# Three-phase line reactor, 250 A

**Who and why**
- Panel builders wire it in series with a 250 A motor drive, ahead of it to cut harmonic current or after it to slow voltage edges.
- It is one open-frame unit that stands on the floor of a locked, ventilated cabinet.

**Electrical targets**
- 0.150 mH a phase, within 10%, at 250 A, 50/60 Hz, 200 to 600 V.
- Carries 375 A continuously, with at least 80% of its inductance left.
- Winding rise of 135 K at most at 375 A, in air at 45 °C, without a fan. Insulation class 200 °C.
- No more than 270 W of heat into the cabinet at 250 A.
- Bare live metal: 8 mm clearance and 14 mm creepage at least. Test voltage 3,000 V.

**Size, mass and handling**
- At most 410 mm wide, 280 mm deep and 315 mm high.
- At most 56 kg.
- Two lifting points for a hook or the bow of a 1/2 inch shackle. Together they bear twice the weight, pulled straight up, without yielding.

**What it must fit**
- Cabinet floors with M10 or M12 bolts, 117 or 183 mm apart across the unit, in two rows about 180 mm apart front to back.
- Six cable lugs on M10 bolts, all reached from the front.
- The panel builder fits the fuses and supports the cables.

**Cost and volume**
- A mid-priced product, 1,200 a year.

**The maker**
- A choke and transformer winding shop.
- There is no money for moulds at this volume.
- Coils are wound and units assembled by hand, so each step must suit one or two people at a bench.

**Design reasoning**

## What 250 A and 0.150 mH ask for

At 60 Hz each phase drops 2π × 60 × 0.00015 × 250 = 14.1 V. The current is large and the turns are few, so copper section, heat and the air gaps settle the design. The mechanical loads are the magnetic pull across the gaps, which hums at twice line frequency, and the lift. Twice 56 kg is 1,100 N, or 550 N an eye.

## One core for three phases

Three separate chokes would each need return iron. Even as shell cores, with yokes and side legs half as wide as the centre leg, they need about 40 kg of steel. One three-legged core, whose balanced fluxes sum to zero, needs 29 kg. The extra 11 kg would take the unit to about 62 kg, past the limit.

All five stacks use one 61 mm strip of 0.35 mm grain-oriented steel, 62 mm deep. The legs stand at 122 mm pitch, two strip widths, which leaves 61 mm windows. With 13 turns on about 3,630 mm² of iron, 14.1 V means a peak of 1.1 T, and 1.7 T at 375 A. The 12.5 mm bolt holes leave 48.5 mm of yoke. Above the middle leg at most 0.87 of a leg's flux crosses there, which gives 1.8 T at 375 A, close to the knee.

## Gaps outside the coil

One 8 mm gap halfway up a leg would spread its flux into the wire beside it and heat it. I put 4 mm at each end of the leg instead, above and below the coil. The plain formula, µ0 × 13² × 3,630 mm² / 8 mm, gives 0.096 mH. I estimate that fringing and leakage bring this to about 0.15 mH, which each unit must prove on test.

The spacers are G10 laminate in its 180 °C grade, sawn from strip whose thickness sets the gap. The pull is at most B²A/2µ0 = 1.8 kN a leg at 250 A, and the spacers are its stops.

## Three thin wires instead of one bar

The coil needs about 105 mm² of copper. A single bar 8 mm thick would be 13 mm high, and 13 turns would raise the unit to about 350 mm. Laid the other way it is 13 mm thick and will not take the coil's tight corners. Three enamelled wires of 8 x 4.5 mm in parallel, one to a layer, bend by hand. They start and end together, so there is almost no voltage between layers, and 0.4 mm of glass cloth parts them.

The short inner wire takes more than its share: an estimated 119 A of 250, or 3.4 A/mm². Crossing the wires over halfway would even this out, but it adds hand work and blocks a duct. It would also save about 10 W, so it stays open with the heat target below.

## Air where there is room for it

Two 15.5 mm ducts on every side of a coil would add 62 mm to the pitch and make the unit about 550 mm wide. So the layers lie close in the windows and spread only at front and rear, where the depth allows it. Each coil gets four open upright ducts, made by formers that come out after winding. Two neighbouring coils pass 3.8 mm apart at the laps of their tape.

A moulded bobbin would need a mould and would close off the leg. Pultruded glass-polyester sticks hold the coil off the wrapped leg instead, 11 mm away in the windows, with air between them. On one side and at the rear of each coil, pairs of 1-in-50 wedges take up the tolerance. The coils stand on 8 mm laminate seats on the lower yoke. The turns step down about half a turn in each window, and 4.75 mm packings follow them.

## Tying the yokes together

Tie rods outside the coils would bring the width to about 400 mm and leave the middle leg held only by the yokes' stiffness. Flat straps on both faces of every leg hold all three. They are 1.5 mm stainless steel 304, since magnetic steel would bridge the gaps. Their upper holes are slots, so the top yoke can be pressed onto the spacers, or onto shims that trim the inductance, before the nuts are tightened.

Six M8 bolts go through the yokes. Bolts, straps and feet would otherwise close shorted turns round part of the yoke flux, so each bolt runs in a glass-epoxy sleeve and has an insulating washer at one end. That end is the rear, except at the upper left, where a lifting bracket lies at the rear and can touch the core.

## Feet, eyes and terminals

The feet are 3 mm S235 angles with slots at 117 and 183 mm centres, in rows 181 mm apart. Two brackets of the same sheet carry the eyes beyond the yoke's ends, at opposite corners, so one part serves both.

Six copper flags, 38 mm wide and 3 mm thick, are torch-brazed on the wire ends and face forward. Their section of 114 mm² carries 2.2 A/mm². Bare live metal stays 57 mm or more from the next terminal and from steel.

## Made by the shop, or bought

Yoke strips are punched, with three holes each, and leg strips are sheared as plain rectangles. The 7,200 straps and 7,200 flags a year justify press tools. Feet and brackets are laser-cut and bent on a radius of one thickness. Sticks, wedges, seats, packings and bolt sleeves are sawn from stock sections. Bolts, nuts, steel washers and insulating washers are bought.

## Order of assembly

Each coil is wound from the inside out, and its flags are brazed on before the leads are taped. On the bench, straps and feet are bolted loosely to the lower yoke. Legs with their spacers glued on go between the straps and are wrapped. Seats, packings and sticks follow, then the coils from above, then the wedges. The top yoke closes the core. The inductance is measured and trimmed, the bolts are tightened to 20 N m, and the whole unit is dipped in varnish and baked with its pads masked.

## Check against the brief

- **Inductance, and 80% of it at 375 A:** to be tested. The second is the closer call.
- **Rise:** to be tested. I estimate 125 K in the inner layer at 375 A, against 135 K.
- **Insulation class 200 °C:** not shown yet. Enamel, sticks, wedges, seats and packings are 200 °C grades. The varnish must be specified to match, and the rise test must show that the core stays below the spacers' 180 °C.
- **Heat:** missed. 5.5 m of wire a phase at 1.2 mΩ hot gives 225 W. Uneven sharing, eddy currents and the core bring it to an estimated 330 W, against 270 W. The 225 W must fall to 165 W. In thicker coils, whose turns are 4% longer, that takes at least 43% more wire section and legs about 12 mm further apart, and brings the unit to about 60 kg. Before release the buyer must say which may give way, the 270 W or the 56 kg. The model still has the thinner coils.
- **Clearance and creepage:** met, with 57 mm of air against 8 mm, and 87 mm of taped lead behind each flag against 14 mm.
- **3,000 V:** to be tested.
- **Size:** met, 366 x 250.5 x 283.5 mm against 410 x 280 x 315 mm.
- **Mass:** met, 50.9 kg against 56 kg: 49 kg of pieces and 1.9 kg allowed for varnish.
- **Lifting:** to be tested. The strip above an eye, taken alone as a 9.5 mm cantilever, sees 550 × 9.5 / 45 mm³ = 116 MPa, against 235 MPa. The slotted straps hold by friction: 12.5 kN a bolt at a coefficient of 0.15 grips with 1.9 kN a face. The straps carry 550 N, but a bracket levers on its flange and pulls its bolt harder. One that reached only 21 mm inward from its bolt could pull with 550 × 66.5 / 21 = 1.7 kN, which leaves little margin. Each bracket therefore reaches 51 mm inward along the yoke, which cuts the pull to 550 × 96.5 / 51 = 1.0 kN. The bolts must still stay tight, which is why they have spring washers and varnish. The eyes, 19 x 32 mm, take the 13 mm bow of a 1/2 inch shackle.
- **Floor bolts and lugs:** met, with 13.5 mm slots for M12 at the centres above, and six 10.5 mm flag holes for M10 that face forward.
- **Bench work:** to be proved on a trial build. The heaviest piece put on by hand is the 8 kg top yoke, but the whole unit needs a hoist to the dip.
- **Cost:** not costed. Materials, tools and hand work must be priced before release.

Two limits go into the instructions. The core saturates in a fault, so the fuse ahead must be a fast one, 400 A class T or semiconductor. The leads are soft: 50 N sideways at a flag, 114 mm from the binding, puts about 70 MPa into the wires. Lugs are tightened with two spanners, and cables are cleated within 150 mm.

design.py (build123d, millimetres) builds the pieces and their assembly, and ends with product, the parts list, where each made piece names the folder of its shop programs. Its other words: bodies: what moves as one, the first standing still; joins: how the copies of a body hold; order: each copy with the way it comes from, and how far; yearly: how many are made in a year; spec: the ratings, loads, sizes and flows of such a product.

FILE: design.py
"""Three-phase line reactor, 250 A, 0.150 mH, 600 V, open frame."""
from math import radians, tan

from build123d import *


AMPS = 250
THERMAL_AMPS = 375  # with harmonics or overload: the inner layer then rises 125 K, to 170 C
VOLTS = 600
HERTZ = 60

# Core: five stacks of one strip width
STRIP = 61
STACK = 62
LAMINATION = 0.35
PITCH = 2 * STRIP
LEGS = (-PITCH, 0, PITCH)
YOKE_LENGTH = 2 * PITCH + STRIP
YOKE_HOLE = 12.5
CORE_BOTTOM = 3
CORE_TOP = 280
WINDOW_FLOOR = CORE_BOTTOM + STRIP
WINDOWS = (-PITCH / 2, PITCH / 2)
GAP = 4  # at each end of a leg: 0.152 mH with its fringing flux
LEG_BOTTOM = WINDOW_FLOOR + GAP
LEG_LENGTH = CORE_TOP - STRIP - GAP - LEG_BOTTOM
LOW_BOLT = CORE_BOTTOM + STRIP / 2
HIGH_BOLT = CORE_TOP - STRIP / 2

# Tie straps, non-magnetic so that they do not bridge the gaps. A front strap earths each stack once, on a bared patch
STRAP_T = 1.5
STRAP_END = 24.5  # past each bolt
STRAP_SPAN = HIGH_BOLT - LOW_BOLT
SLEEVE_HOLE = 13  # in straps and feet
STRAP_SLOT = (24, SLEEVE_HOLE)
STRAP_SLOT_UP = 3.5
STRAP_FACE = STACK / 2 + STRAP_T

# Feet and lifting brackets
PLATE = 3  # thickness and inside bend radius
FOOT_LENGTH = 302
FOOT_HEIGHT = 57
FOOT_WIDTH = 76
FOOT_SLOT = (24, 13.5)  # for M10 or M12 floor bolts
FOOT_SLOT_OUT = 58
FOOT_SLOT_X = (-91.5, -58.5, 58.5, 91.5)  # 7.2 and 4.6 inch mounting centres
BRACKET_LENGTH = 112
BRACKET_HEIGHT = 50
BRACKET_FLANGE = 15
BRACKET_PLAY = 0.5  # lets the bend clear the yoke's edge
BRACKET_TOP = CORE_TOP + BRACKET_PLAY + PLATE
BRACKET_BOLT_X = 51  # from the inner end, on which a lift levers the bracket
BRACKET_BOLT_Z = BRACKET_TOP - HIGH_BOLT
EYE = (32, 19)
EYE_X = 96.5  # a 1/2 inch shackle clears the end of the yoke
EYE_Z = 25.5

# Fasteners: class 8.8, 20 N m. Each bolt is insulated at one end, or it would close a shorted turn through the yoke
BOLT_D = 8
BOLT_LENGTH = {LOW_BOLT: 100, HIGH_BOLT: 90}
BOLT_HOLE = 9
BOLT_TIP = 0.6
HEX_FLATS = 13
HEX_CORNERS = 15
HEX_CHAMFER = 0.8
HEAD_HEIGHT = 5.3
NUT_HEIGHT = 6.8
WASHER_D = 28  # as thick as a bracket, which takes its place on two bolts
LOCK_WASHER_D, LOCK_WASHER_BORE, LOCK_WASHER_T = 18, 8.4, 2  # pressed flat
INSULATOR_D, INSULATOR_BORE, INSULATOR_T = 25, 12.1, 1.5  # bonded flush on one end of its sleeve
BOLT_SLEEVE_D, BOLT_SLEEVE_WALL = 12, 1.5
BOLT_SLEEVE_PLAY = 1.5  # at its free end, so that it takes none of the clamping force
CLAMP_FACE = {LOW_BOLT: STRAP_FACE + PLATE, HIGH_BOLT: STRAP_FACE}  # the outside of the feet, and of the straps
BOLT_SLEEVE_LENGTH = {z: 2 * face + INSULATOR_T - BOLT_SLEEVE_PLAY for z, face in CLAMP_FACE.items()}

# Insulation between leg and coil
LEG_WRAP_T = 1
LEG_WRAP_TOP = 210
WRAP_X = STRIP / 2 + LEG_WRAP_T
WRAP_Y = STRAP_FACE + LEG_WRAP_T
STICK_WIDTH = 10
STICK_DEPTH = 8
STICK_WAIST = 6.5
STICK_CORNER = 1
STICK_LENGTH = 114
STICK_YS = (-21, 21)  # of the sticks beside a leg
WEDGE_WIDTH = 14
WEDGE_T = 3  # of a folding pair, which takes up 0.35 more or less
WEDGE_LENGTH = 95
WEDGE_TAPER = 1 / 50
WEDGE_BUTT = (WEDGE_T + WEDGE_TAPER * STICK_LENGTH) / 2
WEDGE_TIP = WEDGE_BUTT - WEDGE_TAPER * WEDGE_LENGTH
WEDGE_SIDE = (1, -1, -1)  # the side of each leg that is wedged, besides its rear
DEEP_STICK_DEPTH = STICK_DEPTH + WEDGE_T
SEAT_T = 8  # between the lower yoke and the coils
SEAT_PLAY = 0.5  # between two wrapped legs
SEAT_WIDTH = PITCH - 2 * WRAP_X - SEAT_PLAY
SEAT_TOP = WINDOW_FLOOR + SEAT_T
PACKING_WIDTH = 14

# Coil: three wires in parallel, each one a layer, close in the windows and ducted at both ends
WIRE = (8, 4.5)  # bare copper under class 200 enamel: 105 mm2 a phase
WIRE_AMPS = (119, 79, 58)  # untransposed, the short inner wire carries most: 3.4 A/mm2
TURNS = 13  # through each window; one fewer crosses the front
TURN = 8.5  # room for one enamelled turn
LAYER = 4.7  # the turns of a layer are drawn as one solid
WIRE_EDGE = 1.2
DUCT = 15.5
SIDE = 31  # half the length over which the layers lie close
KNEE_R = 12  # where the inner layer leaves the window; each next one bends more gently
LAYER_ENDS = ((35, 13), (22, 17), (17, 18))  # each layer's lean in degrees, and its corner radius
BOW = 7  # of the ends, in degrees, either side of the crown
CROWN = 14
CROWN_R = 80
COIL_Y = (DEEP_STICK_DEPTH + WEDGE_T - STICK_DEPTH) / 2

# Glass tape on the coil
TAPE_T = 0.4
TAPE_MARGIN = 1.2
TAPE_SEAM = (1, 0.2)  # width and depth where tape sinks between two turns
OUTER_WRAP_T = 0.8
OUTER_SEAM = (2, 0.2)
OUTER_LAP_WIDTH = 9
LAP_HEIGHT = 0.3  # where tape lies on tape
BINDING_T = 0.3
BINDING_WIDTH = 19
BINDING_Y = SIDE - BINDING_WIDTH / 2
BORE_X = WRAP_X + DEEP_STICK_DEPTH + BINDING_T
BORE_Y = WRAP_Y + STICK_DEPTH + COIL_Y
BUILD = 3 * LAYER + 2 * TAPE_T
BUILD_X = BORE_X + BUILD / 2

# Leads and flag terminals
LEAD_END = 141  # ahead of the coil's middle
LEAD_LIFT = 1  # room for the sleeve over the front of the coil
LEAD_SLEEVE_T = 0.6
LEAD_SLEEVE_LENGTH = 87
LEAD_LAP_WIDTH = 5
LEAD_LAP_PITCH = 13
FRONT_HEIGHT = (TURNS - 1) * TURN
SIDE_HEIGHT = TURNS * TURN + LEAD_LIFT
CLIMB = (SIDE_HEIGHT - FRONT_HEIGHT) / 2  # the turns lie level and step down half a turn in each window
CLIMB_Y = SIDE - BINDING_WIDTH
COIL_Z = SEAT_TOP + BINDING_T + CLIMB + SIDE_HEIGHT / 2
LEAD_Z = FRONT_HEIGHT / 2 + LEAD_LIFT + TURN / 2
FLAG_T = 3  # thickness and inside bend radius
FLAG_WIDTH = 38
FLAG_HEIGHT = 47
FLAG_FOOT = 25
FLAG_HOLE = 10.5  # for an M10 cable lug; the leads are soft, so tighten it with two spanners and cleat the cable within 150 mm
FLAG_HOLE_Z = FLAG_HEIGHT - FLAG_WIDTH / 2
FLAG_INSET = 10.5  # from its lead toward the coil's middle
FLAG_OVERHANG = 4  # past the wire ends
FLAG_X = BUILD_X - FLAG_INSET
FLAG_Y = COIL_Y - LEAD_END - FLAG_OVERHANG

# Labels
LABEL_T = 0.2
LABEL = (76, 27, 2)  # length, width, corner
LABEL_AT = (0, -4.5)
TAG = (6, 18, 2)
TAG_AT = (-148, -16)

ON_END = (Align.CENTER, Align.CENTER, Align.MIN)


def make_yoke():
    with BuildPart() as yoke:
        with BuildSketch(Plane.XZ):
            Rectangle(YOKE_LENGTH, STRIP)
            with Locations([(x, 0) for x in LEGS]):
                Circle(YOKE_HOLE / 2, mode=Mode.SUBTRACT)
        extrude(amount=STACK / 2, both=True)
    return yoke.part


def make_leg():
    with BuildPart() as leg:
        Box(STRIP, STACK, LEG_LENGTH, align=ON_END)
    return leg.part


def make_gap_spacer():
    with BuildPart() as spacer:
        Box(STRIP, STACK, GAP, align=ON_END)
    return spacer.part


def make_strap():
    """Lies flat, the lower bolt at its origin. The slot lets the top yoke close on the spacers, or on shims that trim the inductance."""
    with BuildPart() as strap:
        with BuildSketch():
            with Locations((0, STRAP_SPAN / 2)):
                Rectangle(STRIP, STRAP_SPAN + 2 * STRAP_END)
            Circle(SLEEVE_HOLE / 2, mode=Mode.SUBTRACT)
            with Locations((0, STRAP_SPAN + STRAP_SLOT_UP)):
                SlotOverall(*STRAP_SLOT, rotation=90, mode=Mode.SUBTRACT)
        extrude(amount=STRAP_T)
    return strap.part


def angle(width, height, t):
    """Section of a plate that is bent square on a radius of its thickness, the heel at the origin."""
    with BuildSketch() as section:
        Polygon((0, 0), (width, 0), (width, t), (t, t), (t, height), (0, height), align=None)
        fillet(section.vertices().sort_by_distance((t, t))[0], t)
        fillet(section.vertices().sort_by_distance((0, 0))[0], 2 * t)
    return section.sketch


def make_foot():
    """Each foot takes its own earth lug at a bare inner slot, and earths the straps that it clamps."""
    with BuildPart() as foot:
        with BuildSketch(Plane.YZ):
            add(angle(FOOT_WIDTH, FOOT_HEIGHT, PLATE))
        extrude(amount=FOOT_LENGTH / 2, both=True)
        with BuildSketch():
            with Locations([(x, FOOT_SLOT_OUT) for x in FOOT_SLOT_X]):
                SlotOverall(*FOOT_SLOT, rotation=90)
        extrude(amount=PLATE, mode=Mode.SUBTRACT)
        with BuildSketch(Plane.XZ):
            with Locations([(x, LOW_BOLT) for x in LEGS]):
                Circle(SLEEVE_HOLE / 2)
        extrude(amount=-PLATE, mode=Mode.SUBTRACT)
    return foot.part


def make_lifting_bracket():
    """Drawn upside down. Its flange reaches over the yoke, and stops it if it turns on its bolt."""
    with BuildPart() as bracket:
        with BuildSketch(Plane.YZ):
            add(angle(BRACKET_FLANGE, BRACKET_HEIGHT, PLATE))
        extrude(amount=-BRACKET_LENGTH)
        with BuildSketch(Plane.XZ):
            with Locations((-BRACKET_BOLT_X, BRACKET_BOLT_Z)):
                Circle(BOLT_HOLE / 2)
            with Locations((-EYE_X, EYE_Z)):
                SlotOverall(*EYE, rotation=90)
        extrude(amount=-PLATE, mode=Mode.SUBTRACT)
    return bracket.part


def make_flag():
    with BuildPart() as flag:
        with BuildSketch(Plane.YZ):
            add(angle(FLAG_FOOT, FLAG_HEIGHT, FLAG_T))
        extrude(amount=FLAG_WIDTH / 2, both=True)
        with BuildSketch(Plane.XZ):
            with Locations((0, FLAG_HOLE_Z)):
                Circle(FLAG_HOLE / 2)
        extrude(amount=-FLAG_T, mode=Mode.SUBTRACT)
    return flag.part


def make_leg_wrap():
    with BuildPart() as wrap:
        with BuildSketch():
            RectangleRounded(2 * WRAP_X, 2 * WRAP_Y, LEG_WRAP_T)
            Rectangle(STRIP, 2 * STRAP_FACE, mode=Mode.SUBTRACT)
        extrude(amount=LEG_WRAP_TOP - WINDOW_FLOOR)
    return wrap.part


def dogbone(depth):
    """Section of a spacer stick, which bears on y = 0 and y = depth."""
    flute = depth / 4
    with BuildSketch() as section:
        with Locations((0, depth / 2)):
            RectangleRounded(STICK_WIDTH, depth, STICK_CORNER)
            with GridLocations(STICK_WAIST + 2 * flute, 0, 2, 1):
                Circle(flute, mode=Mode.SUBTRACT)
    return section.sketch


def make_stick(depth=STICK_DEPTH):
    with BuildPart() as stick:
        with BuildSketch():
            add(dogbone(depth))
        extrude(amount=STICK_LENGTH)
    return stick.part


def make_deep_stick():
    return make_stick(DEEP_STICK_DEPTH)


def make_wedge():
    """One stands on its butt against the coil and shields it; a second is driven down between that and the stick."""
    with BuildPart() as wedge:
        with BuildSketch(Plane.YZ):
            Polygon((0, 0), (WEDGE_BUTT, 0), (WEDGE_TIP, WEDGE_LENGTH), (0, WEDGE_LENGTH), align=None)
        extrude(amount=WEDGE_WIDTH / 2, both=True)
    return wedge.part


def make_coil_seat():  # floors a window, and carries the coils, sticks and wedges in it
    with BuildPart() as seat:
        Box(SEAT_WIDTH, 2 * SIDE, SEAT_T, align=ON_END)
    return seat.part


def make_packing():  # makes up one step of the lowest turn, between seat and binding
    with BuildPart() as packing:
        Box(PACKING_WIDTH, BINDING_WIDTH, CLIMB, align=ON_END)
    return packing.part


def layer_end(n, wider=0):
    """Centre line round the rear half of layer n (0 is innermost): out of the window, in over the duct former, across."""
    x = BORE_X + LAYER / 2 + n * (LAYER + TAPE_T) + wider
    y = BORE_Y + LAYER / 2 + n * (LAYER + DUCT)
    lean, corner = LAYER_ENDS[n]
    knee_r = KNEE_R * (n + 1)
    knee = Vector(x, SIDE + knee_r * tan(radians(lean / 2)))
    crown = Vector(CROWN + wider, y)
    nose = Axis(knee, Vector(0, 1).rotate(Axis.Z, lean)).intersect(Axis(crown, Vector(1, 0).rotate(Axis.Z, -BOW)))
    half, radii = [Vector(x, CLIMB_Y), knee, nose, crown], [knee_r, corner, CROWN_R]
    with BuildLine() as line:
        FilletPolyline(*half, *[(-p.X, p.Y) for p in reversed(half)], radius=radii + radii[::-1])
    return line.wire()


def winding(n):
    """The room of one wire: in at the upper left, clockwise down the leg, out at the lower right."""
    rear = layer_end(n)
    x = rear.bounding_box().max.X
    with BuildPart() as layer:
        for end, y, height in ((rear, CLIMB_Y, SIDE_HEIGHT), (rear.rotate(Axis.Z, 180), -CLIMB_Y, FRONT_HEIGHT)):
            with BuildSketch(Plane.XZ.offset(-y)):
                with Locations((end.start_point().X, 0)):
                    RectangleRounded(LAYER, height, WIRE_EDGE)
            sweep(path=end)
        for side in (-1, 1):
            with BuildSketch(Plane.XZ.offset(CLIMB_Y)) as window:
                with Locations((side * x, -side * CLIMB)):
                    RectangleRounded(LAYER, SIDE_HEIGHT, WIRE_EDGE)
            slope = Vector(0, 2 * CLIMB_Y, side * CLIMB)
            extrude(amount=BINDING_WIDTH)
            extrude(window.sketch, amount=slope.length, dir=slope.normalized())
            with BuildSketch(Plane.XZ.offset(SIDE)):
                with Locations((side * x, -side * LEAD_Z)):
                    RectangleRounded(LAYER, TURN, WIRE_EDGE)
            extrude(amount=LEAD_END - SIDE)
    return layer.part


def make_inner_winding():
    return winding(0)


def make_middle_winding():
    return winding(1)


def make_outer_winding():
    return winding(2)


def tape(n, thick, seam, wider=0, lap=0):
    """Glass cloth over layer n. It sinks in between the turns, and is one turn higher at the rear."""
    low, high = FRONT_HEIGHT / 2 - TAPE_MARGIN, SIDE_HEIGHT / 2 - TAPE_MARGIN
    rear = layer_end(n, wider)
    x = rear.bounding_box().max.X
    width, depth = seam
    with BuildLine() as path:
        add(rear)
        mirror(about=Plane.XZ)
        for side in (-1, 1):
            Line((side * x, -CLIMB_Y), (side * x, CLIMB_Y))
    with BuildPart() as cloth:
        with BuildSketch(Plane.XZ.offset(-CLIMB_Y)):
            with Locations((x + LAYER / 2, 0)):
                Rectangle(thick, 2 * high, align=(Align.MIN, Align.CENTER))
                with GridLocations(0, TURN, 1, TURNS - 2):
                    Polygon((thick - depth, 0), (thick, -width / 2), (thick, width / 2), align=None, mode=Mode.SUBTRACT)
                if lap:
                    Rectangle(thick + LAP_HEIGHT, lap, align=(Align.MIN, Align.CENTER))
        sweep(path=path.wire())
        with BuildSketch(Plane.YZ):
            Polygon((-LEAD_END, low), (-CLIMB_Y, low), (CLIMB_Y, high), (CLIMB_Y, 2 * high), (-LEAD_END, 2 * high), align=None)
            mirror(about=Plane.XZ)
        extrude(amount=PITCH, both=True, mode=Mode.SUBTRACT)
    return cloth.part


def make_inner_tape():
    return tape(0, TAPE_T, TAPE_SEAM)


def make_middle_tape():
    return tape(1, TAPE_T, TAPE_SEAM)


def make_outer_wrap():
    return tape(2, OUTER_WRAP_T, OUTER_SEAM, wider=BINDING_T, lap=OUTER_LAP_WIDTH)


def make_binding():
    """Tape through the coil's eye and round its three layers."""
    with BuildPart() as binding:
        with BuildSketch(Plane.XZ):
            RectangleRounded(BUILD + 2 * BINDING_T, SIDE_HEIGHT + 2 * BINDING_T, WIRE_EDGE + BINDING_T)
            RectangleRounded(BUILD, SIDE_HEIGHT, WIRE_EDGE, mode=Mode.SUBTRACT)
        extrude(amount=BINDING_WIDTH / 2, both=True)
    return binding.part


def make_lead_sleeve():
    """Lapped tape round the three wire ends, from the binding to the flag."""
    lapped = LEAD_SLEEVE_T + LAP_HEIGHT
    with BuildPart() as sleeve:
        with BuildSketch(Plane.XZ):
            RectangleRounded(BUILD + 2 * LEAD_SLEEVE_T, TURN + 2 * LEAD_SLEEVE_T, WIRE_EDGE + LEAD_SLEEVE_T)
        extrude(amount=LEAD_SLEEVE_LENGTH)
        with BuildSketch(*[Plane.XZ.offset(y) for y in range(0, LEAD_SLEEVE_LENGTH, LEAD_LAP_PITCH)]):
            RectangleRounded(BUILD + 2 * lapped, TURN + 2 * lapped, WIRE_EDGE + lapped)
        extrude(amount=LEAD_LAP_WIDTH)
        with BuildSketch(Plane.XZ):
            RectangleRounded(BUILD, TURN, WIRE_EDGE)
        extrude(amount=LEAD_SLEEVE_LENGTH, mode=Mode.SUBTRACT)
    return sleeve.part


def sticker(size):
    with BuildPart() as film:
        with BuildSketch():
            RectangleRounded(*size)
        extrude(amount=LABEL_T)
    return film.part


def make_label():
    return sticker(LABEL)


def make_tag():
    return sticker(TAG)


def ring(outside, bore, height):
    with BuildPart() as part:
        Cylinder(outside / 2, height, align=ON_END)
        Hole(bore / 2)
    return part.part


def make_bolt_sleeve(row=HIGH_BOLT):
    return ring(BOLT_SLEEVE_D, BOLT_SLEEVE_D - 2 * BOLT_SLEEVE_WALL, BOLT_SLEEVE_LENGTH[row])


def make_long_bolt_sleeve():
    return make_bolt_sleeve(LOW_BOLT)


def make_insulating_washer():
    return ring(INSULATOR_D, INSULATOR_BORE, INSULATOR_T)


def make_washer():
    return ring(WASHER_D, BOLT_HOLE, PLATE)


def make_lock_washer():
    return ring(LOCK_WASHER_D, LOCK_WASHER_BORE, LOCK_WASHER_T)


def hexagon(height):
    with BuildPart() as part:
        Cylinder(HEX_CORNERS / 2, height, align=ON_END)
        chamfer(part.edges().filter_by(GeomType.CIRCLE), HEX_CHAMFER)
        with BuildSketch():
            RegularPolygon(HEX_FLATS / 2, 6, major_radius=False)
        extrude(amount=height, mode=Mode.INTERSECT)
    return part.part


def make_bolt(row=HIGH_BOLT):
    with BuildPart() as bolt:
        Cylinder(BOLT_D / 2, BOLT_LENGTH[row], align=(Align.CENTER, Align.CENTER, Align.MAX))
        chamfer(bolt.edges().sort_by(Axis.Z)[0], BOLT_TIP)
        add(hexagon(HEAD_HEIGHT))
    return bolt.part


def make_long_bolt():
    return make_bolt(LOW_BOLT)


def make_nut():
    with BuildPart() as nut:
        add(hexagon(NUT_HEIGHT))
        Hole(BOLT_D / 2)
    return nut.part


def facing(side, x, out, z):
    """A place so far out from the core's middle, its z pointing on outward: side -1 is the front, 1 the rear."""
    return Location(Plane((x, side * out, z), x_dir=(-side, 0, 0), z_dir=(0, side, 0)))


def insulated_end(x, z):
    """The rear, unless a lifting bracket lies there: that touches the core."""
    return -1 if (1, x, z) in BRACKET_ENDS else 1


def on_bolt(side, x, z, out):
    """A place on one end of a bolt, so far out from the face on which its washer or bracket lies."""
    return facing(side, x, CLAMP_FACE[z] + INSULATOR_T * (side == insulated_end(x, z)) + out, z)


def beside_leg(x, turn, along, out):
    """A place on a wrapped leg: turn 0 is its rear, 90 its left, 180 its front and -90 its right."""
    return Pos(x, 0, SEAT_TOP) * Rot(0, 0, turn) * Pos(along, out, 0)


SIDES = (-1, 1)
BOLTS = [(x, z) for z in (LOW_BOLT, HIGH_BOLT) for x in LEGS]
BOLT_ENDS = [(side, x, z) for side in SIDES for x, z in BOLTS]
BRACKET_ENDS = [(side, -side * PITCH, HIGH_BOLT) for side in SIDES]
COILS = [Pos(x, COIL_Y, COIL_Z) for x in LEGS]
LEADS = [(x, side) for x in LEGS for side in SIDES]  # upper left, then lower right
BRACKETS = [Rot(0, 0, turn) * Location((PITCH - BRACKET_BOLT_X, -STRAP_FACE - PLATE, BRACKET_TOP), (0, 180, 0)) for turn in (0, 180)]
BANDS = (COIL_Y - BINDING_Y, COIL_Y + BINDING_Y)
PACKINGS = ((-1, BANDS[1], 0), (1, BANDS[1], 0), (1, BANDS[0], 0), (1, BANDS[0], CLIMB))  # side of the window, y, height on the seat

if __name__ == "__main__":
    yoke, leg, gap_spacer, strap, foot = make_yoke(), make_leg(), make_gap_spacer(), make_strap(), make_foot()
    bracket, flag, leg_wrap = make_lifting_bracket(), make_flag(), make_leg_wrap()
    stick, deep_stick, wedge, seat, packing = make_stick(), make_deep_stick(), make_wedge(), make_coil_seat(), make_packing()
    inner, middle, outer = make_inner_winding(), make_middle_winding(), make_outer_winding()
    inner_tape, middle_tape, outer_wrap = make_inner_tape(), make_middle_tape(), make_outer_wrap()
    binding, lead_sleeve = make_binding(), make_lead_sleeve()
    bolt_sleeve, long_bolt_sleeve, insulator = make_bolt_sleeve(), make_long_bolt_sleeve(), make_insulating_washer()
    bolt, long_bolt, nut, washer, lock_washer = make_bolt(), make_long_bolt(), make_nut(), make_washer(), make_lock_washer()
    wedged = list(zip(LEGS, WEDGE_SIDE))
    wedge_gaps = [*[beside_leg(x, 0, 0, WRAP_Y + DEEP_STICK_DEPTH) for x in LEGS],
                  *[beside_leg(x, -90 * side, -side * y, WRAP_X + STICK_DEPTH) for x, side in wedged for y in STICK_YS]]
    assembly = Compound(children=[
        *[Pos(0, 0, z) * yoke for z in (LOW_BOLT, HIGH_BOLT)],  # Yoke
        *[Pos(x, 0, LEG_BOTTOM) * leg for x in LEGS],  # Leg
        *[Pos(x, 0, z) * gap_spacer for z in (WINDOW_FLOOR, LEG_BOTTOM + LEG_LENGTH) for x in LEGS],  # Gap spacer
        *[facing(side, x, STACK / 2, LOW_BOLT) * strap for side in SIDES for x in LEGS],  # Strap
        *[Rot(0, 0, turn) * Pos(0, STRAP_FACE, 0) * foot for turn in (180, 0)],  # Foot
        *[place * bracket for place in BRACKETS],  # Lifting bracket
        *[Pos(x, 0, WINDOW_FLOOR) * leg_wrap for x in LEGS],  # Leg wrap
        *[Pos(x, COIL_Y, WINDOW_FLOOR) * seat for x in WINDOWS],  # Coil seat
        *[Pos(x + side * (PITCH / 2 - BUILD_X), y, SEAT_TOP + up) * packing for x in WINDOWS for side, y, up in PACKINGS],  # Packing
        *[coil * inner for coil in COILS],  # Inner winding
        *[coil * middle for coil in COILS],  # Middle winding
        *[coil * outer for coil in COILS],  # Outer winding
        *[coil * inner_tape for coil in COILS],  # Inner tape
        *[coil * middle_tape for coil in COILS],  # Middle tape
        *[coil * outer_wrap for coil in COILS],  # Outer wrap
        *[Pos(x + side * BUILD_X, y, COIL_Z - side * climb) * binding for x, side in LEADS for y, climb in zip(BANDS, (CLIMB, 0))],  # Binding
        *[Pos(x + side * BUILD_X, COIL_Y - SIDE, COIL_Z - side * LEAD_Z) * lead_sleeve for x, side in LEADS],  # Lead sleeve
        *[Pos(x + side * FLAG_X, FLAG_Y, COIL_Z - side * LEAD_Z + TURN / 2) * flag for x, side in LEADS],  # Flag terminal
        *[beside_leg(x, 180, 0, WRAP_Y) * stick for x in LEGS],  # Stick
        *[beside_leg(x, -90 * side, -side * y, WRAP_X) * stick for x, side in wedged for y in STICK_YS],  # Stick
        *[beside_leg(x, 0, 0, WRAP_Y) * deep_stick for x in LEGS],  # Deep stick
        *[beside_leg(x, 90 * side, side * y, WRAP_X) * deep_stick for x, side in wedged for y in STICK_YS],  # Deep stick
        *[gap * Location((0, WEDGE_T, 0), (0, 0, 180)) * wedge for gap in wedge_gaps],  # Wedge
        *[gap * Location((0, 0, STICK_LENGTH), (0, 180, 0)) * wedge for gap in wedge_gaps],  # Wedge
        *[on_bolt(insulated_end(x, z), x, z, -BOLT_SLEEVE_LENGTH[z]) * long_bolt_sleeve for x, z in BOLTS[:3]],  # Long bolt sleeve
        *[on_bolt(insulated_end(x, z), x, z, -BOLT_SLEEVE_LENGTH[z]) * bolt_sleeve for x, z in BOLTS[3:]],  # Bolt sleeve
        *[on_bolt(insulated_end(x, z), x, z, -INSULATOR_T) * insulator for x, z in BOLTS],  # Insulating washer
        *[on_bolt(*end, 0) * washer for end in BOLT_ENDS if end not in BRACKET_ENDS],  # Washer
        *[on_bolt(*end, PLATE) * lock_washer for end in BOLT_ENDS],  # Lock washer
        *[on_bolt(-1, x, z, PLATE + LOCK_WASHER_T) * long_bolt for x, z in BOLTS[:3]],  # Long bolt
        *[on_bolt(-1, x, z, PLATE + LOCK_WASHER_T) * bolt for x, z in BOLTS[3:]],  # Bolt
        *[on_bolt(1, x, z, PLATE + LOCK_WASHER_T) * nut for x, z in BOLTS],  # Nut
        Pos(*LABEL_AT, CORE_TOP) * make_label(),  # Label-1
        Pos(*TAG_AT, CORE_TOP) * make_tag(),  # Tag-1
    ])


def made(name, material, finish):
    return {name: {"folder": name.lower().replace(" ", "_"), "material": material, "finish": finish}}


def copies(name, *numbers):
    return [f"{name}-{n}" for n in numbers]


def glued(*chains):
    return [[a, b, "glue"] for chain in chains for a, b in zip(chain, chain[1:])]


LAYERS = ("Inner winding", "Middle winding", "Outer winding")
SLEEVES = copies("Long bolt sleeve", 1, 2, 3) + copies("Bolt sleeve", 1, 2, 3)


def phase_joins(n):
    inner, middle, outer = (f"{name}-{n}" for name in LAYERS)
    leg, wrap = f"Leg-{n}", f"Leg wrap-{n}"
    pair = (2 * n - 1, 2 * n)
    bindings = copies("Binding", *range(4 * n - 3, 4 * n + 1))
    plain, wedged = (bindings[:2], bindings[2:])[::WEDGE_SIDE[n - 1]]
    # Wedged, taped or clamped, then bonded by the varnish in which the whole unit is dipped and baked
    varnished = glued(
        ["Yoke-1", f"Gap spacer-{n}", leg, f"Gap spacer-{n + 3}", "Yoke-2"],
        [leg, wrap, f"Stick-{n}", inner, f"Inner tape-{n}", middle, f"Middle tape-{n}", outer, f"Outer wrap-{n}"],
        [wrap, f"Deep stick-{n}", *copies("Wedge", n + 9, n), inner],
        *[[wrap, f"Deep stick-{k + 3}", band, inner] for k, band in zip(pair, plain)],
        *[[wrap, f"Stick-{k + 3}", *copies("Wedge", k + 12, k + 3), band, inner] for k, band in zip(pair, wedged)],
        *[[f"Lead sleeve-{k}", outer] for k in pair],
    )
    # Torch-brazed with copper-phosphorus filler on stripped ends, a chill clamp on the lead; the bare ends are not drawn apart
    brazed = [[flag, wire, "solder"] for flag in copies("Flag terminal", *pair) for wire in (inner, middle, outer)]
    return varnished + brazed


def seat_joins(n):
    seat, k = f"Coil seat-{n}", 4 * n
    return glued(["Yoke-1", seat, f"Binding-{k - 1}"], [seat, f"Packing-{k - 3}", f"Binding-{k}"],
                 [seat, f"Packing-{k - 2}", f"Binding-{k + 2}"], [seat, *copies("Packing", k - 1, k), f"Binding-{k + 1}"])


def put(names, way, travel):
    return {"put": names, "from": way, "travel": travel}


def wound(*names):
    return {"put": list(names), "in_place": "wound"}


UP, FRONT, REAR = [0, 0, 1], [0, -1, 0], [0, 1, 0]


def coil_steps(n):
    pair = (2 * n - 1, 2 * n)
    return {"group": f"coil {n}", "steps": [
        {"put": [f"Inner winding-{n}"]},  # wound first, on a mandrel; it and the duct formers come out again
        *[wound(f"{name}-{n}") for name in ("Inner tape", "Middle winding", "Middle tape", "Outer winding")],
        put(copies("Flag terminal", *pair), UP, 20),
        wound(*copies("Binding", *range(4 * n - 3, 4 * n + 1))),
        wound(f"Outer wrap-{n}"),
        wound(*copies("Lead sleeve", *pair)),
    ]}


def leg_steps(n):
    """Both spacers are glued on before the leg goes in."""
    return {"group": f"leg {n}", "steps": [{"put": [f"Gap spacer-{n}"]}, put([f"Leg-{n}"], UP, 10), put([f"Gap spacer-{n + 3}"], UP, 10)]}


def sleeve_steps(n):
    way = [0, insulated_end(*BOLTS[n - 1]), 0]
    return [{"group": f"sleeve {n}", "steps": [{"put": [SLEEVES[n - 1]]}, put([f"Insulating washer-{n}"], way, 10)]}, put([f"@sleeve {n}"], way, 90)]


def bolting(row, bolt, front, rear):
    return [
        *[step for n in row for step in sleeve_steps(n)],
        put(front, FRONT, 30),
        put(copies("Lock washer", *row), FRONT, 10),
        put(copies(bolt, 1, 2, 3), FRONT, 110),
        put(rear, REAR, 30),
        put(copies("Lock washer", *(n + 6 for n in row)), REAR, 30),
        put(copies("Nut", *row), REAR, 30),
    ]


product = {
    "name": "Three-phase line reactor, 250 A, 0.150 mH",
    "yearly": 1200,
    "pieces": {
        **made("Yoke", "grain-oriented electrical steel", "#3e3d3f varnish"),
        **made("Leg", "grain-oriented electrical steel", "#3e3d3f varnish"),
        **made("Gap spacer", "G10 laminate", "#a9a878 plastic"),  # G11, its 180 C grade
        **made("Strap", "stainless steel 304", "stainless steel"),
        **made("Foot", "mild steel S235", "#1c1d1e paint"),
        **made("Lifting bracket", "mild steel S235", "#333538 paint"),
        **made("Leg wrap", "insulation winding", "#c4b598 plastic"),  # aramid paper; the other wound insulation is glass cloth
        **made("Inner winding", "copper winding", "#4e1a20 varnish"),
        **made("Middle winding", "copper winding", "#4e1a20 varnish"),
        **made("Outer winding", "copper winding", "#4e1a20 varnish"),
        **made("Inner tape", "insulation winding", "#6b685c plastic"),
        **made("Middle tape", "insulation winding", "#6b685c plastic"),
        **made("Outer wrap", "insulation winding", "#cfc99a plastic"),
        **made("Binding", "insulation winding", "#a99c78 plastic"),
        **made("Lead sleeve", "insulation winding", "#b5aa80 plastic"),
        **made("Flag terminal", "copper ETP", "copper"),
        **made("Stick", "pultruded GRP", "#e2e2cc plastic"),
        **made("Deep stick", "pultruded GRP", "#e2e2cc plastic"),
        **made("Wedge", "GPO-3 laminate", "#a8402f plastic"),  # sticks, wedges, seats and packings in their 200 C grades
        **made("Coil seat", "GPO-3 laminate", "#3a2620 plastic"),
        **made("Packing", "GPO-3 laminate", "#3a2620 plastic"),
        **made("Bolt sleeve", "filament-wound GRP", "#a9a878 plastic"),
        **made("Long bolt sleeve", "filament-wound GRP", "#a9a878 plastic"),
        **made("Label", "polyester film", "white plastic"),
        **made("Tag", "polyester film", "white plastic"),
        "Insulating washer": {"bought": f"G11 glass-epoxy washer {INSULATOR_BORE} x {INSULATOR_D} x {INSULATOR_T}", "material": "G10 laminate",
                              "finish": "#a9a878 plastic", "grams": 1.1},  # G11
        "Washer": {"bought": "large washer ISO 7094 M8", "material": "steel", "finish": "zinc steel", "grams": 13},
        "Lock washer": {"bought": "conical spring washer DIN 6796 M8", "material": "spring steel", "finish": "zinc steel", "grams": 3},
        "Bolt": {"bought": f"ISO4017 M{BOLT_D}x{BOLT_LENGTH[HIGH_BOLT]}", "finish": "zinc steel"},
        "Long bolt": {"bought": f"ISO4017 M{BOLT_D}x{BOLT_LENGTH[LOW_BOLT]}", "finish": "zinc steel"},
        "Nut": {"bought": f"ISO4032 M{BOLT_D}", "finish": "zinc steel"},
    },
    "bodies": {"frame": ["Yoke-1"]},
    "joins": [*phase_joins(1), *phase_joins(2), *phase_joins(3), *seat_joins(1), *seat_joins(2), *glued(["Label-1", "Yoke-2", "Tag-1"]),
              *glued(*zip(SLEEVES, copies("Insulating washer", *range(1, 7))))],
    "order": [
        {"put": ["Yoke-1"]},
        put(copies("Strap", 1, 2, 3), FRONT, 20),
        put(copies("Strap", 4, 5, 6), REAR, 20),
        put(["Foot-1"], FRONT, 20),
        put(["Foot-2"], REAR, 20),
        # Left loose until the legs stand between the straps
        *bolting((1, 2, 3), "Long bolt", copies("Washer", 1, 2, 3), copies("Washer", 6, 7, 8)),
        *[step for n in (1, 2, 3) for step in (leg_steps(n), put([f"@leg {n}"], UP, 220))],
        wound(*copies("Leg wrap", 1, 2, 3)),
        put(copies("Coil seat", 1, 2), UP, 220),
        put(copies("Packing", 1, 2, 3, 5, 6, 7), UP, 210),
        put(copies("Packing", 4, 8), UP, 210),
        put(copies("Stick", *range(1, 10)) + copies("Deep stick", *range(1, 10)), UP, 210),  # glued to the wraps
        *[step for n in (1, 2, 3) for step in (coil_steps(n), put([f"@coil {n}"], UP, 220))],
        put(copies("Wedge", *range(1, 10)), UP, 210),  # the rear ones are backed by a bar from below
        put(copies("Wedge", *range(10, 19)), UP, 210),
        put(["Yoke-2"], UP, 70),
        *bolting((4, 5, 6), "Bolt", ["Washer-4", "Washer-5", "Lifting bracket-1"], ["Lifting bracket-2", "Washer-9", "Washer-10"]),
        # Here the inductance is measured and trimmed, and the unit is impregnated and baked with its pads masked
        put(["Label-1", "Tag-1"], UP, 10),
    ],
    "spec": {
        "volts": VOLTS, "amps": AMPS, "hz": HERTZ, "cooling": "AN",
        "thermal_amps": THERMAL_AMPS, "insulation_class": 200,  # for a rise of 135 K at most, in air of 45 C
        "ip": 0,  # open frame with bare terminals, for a locked and ventilated cabinet
        # The core saturates in a fault, so the fuse ahead must be a fast one: 400 A class T or semiconductor, which cuts off at 10 to 14 kA peak
        "ka": 6.3,  # 25 times the rated current, 16 kA peak
        "watts_lost": 330,  # hot, at the rated current: 235 in the wires, 30 more by their eddy currents, 65 in the core and at its gaps
        "grams": 50900,  # the rated mass; the pieces weigh 49 kg before they are varnished
        "size": [2 * (PITCH - BRACKET_BOLT_X + BRACKET_LENGTH), 250.5, BRACKET_TOP],
        "mates": [[flag, "lug M10"] for flag in copies("Flag terminal", *range(1, 7))] + [[foot, "floor slots at 117 and 183"] for foot in copies("Foot", 1, 2)],
        "loads": [  # twice the weight on the two eyes
            {"on": f"Lifting bracket-{n}", "newtons": 500, "way": UP, "at": list((place * Pos(-EYE_X, PLATE / 2, EYE_Z - EYE[0] / 2)).position)}
            for n, place in enumerate(BRACKETS, 1)],
    },
}
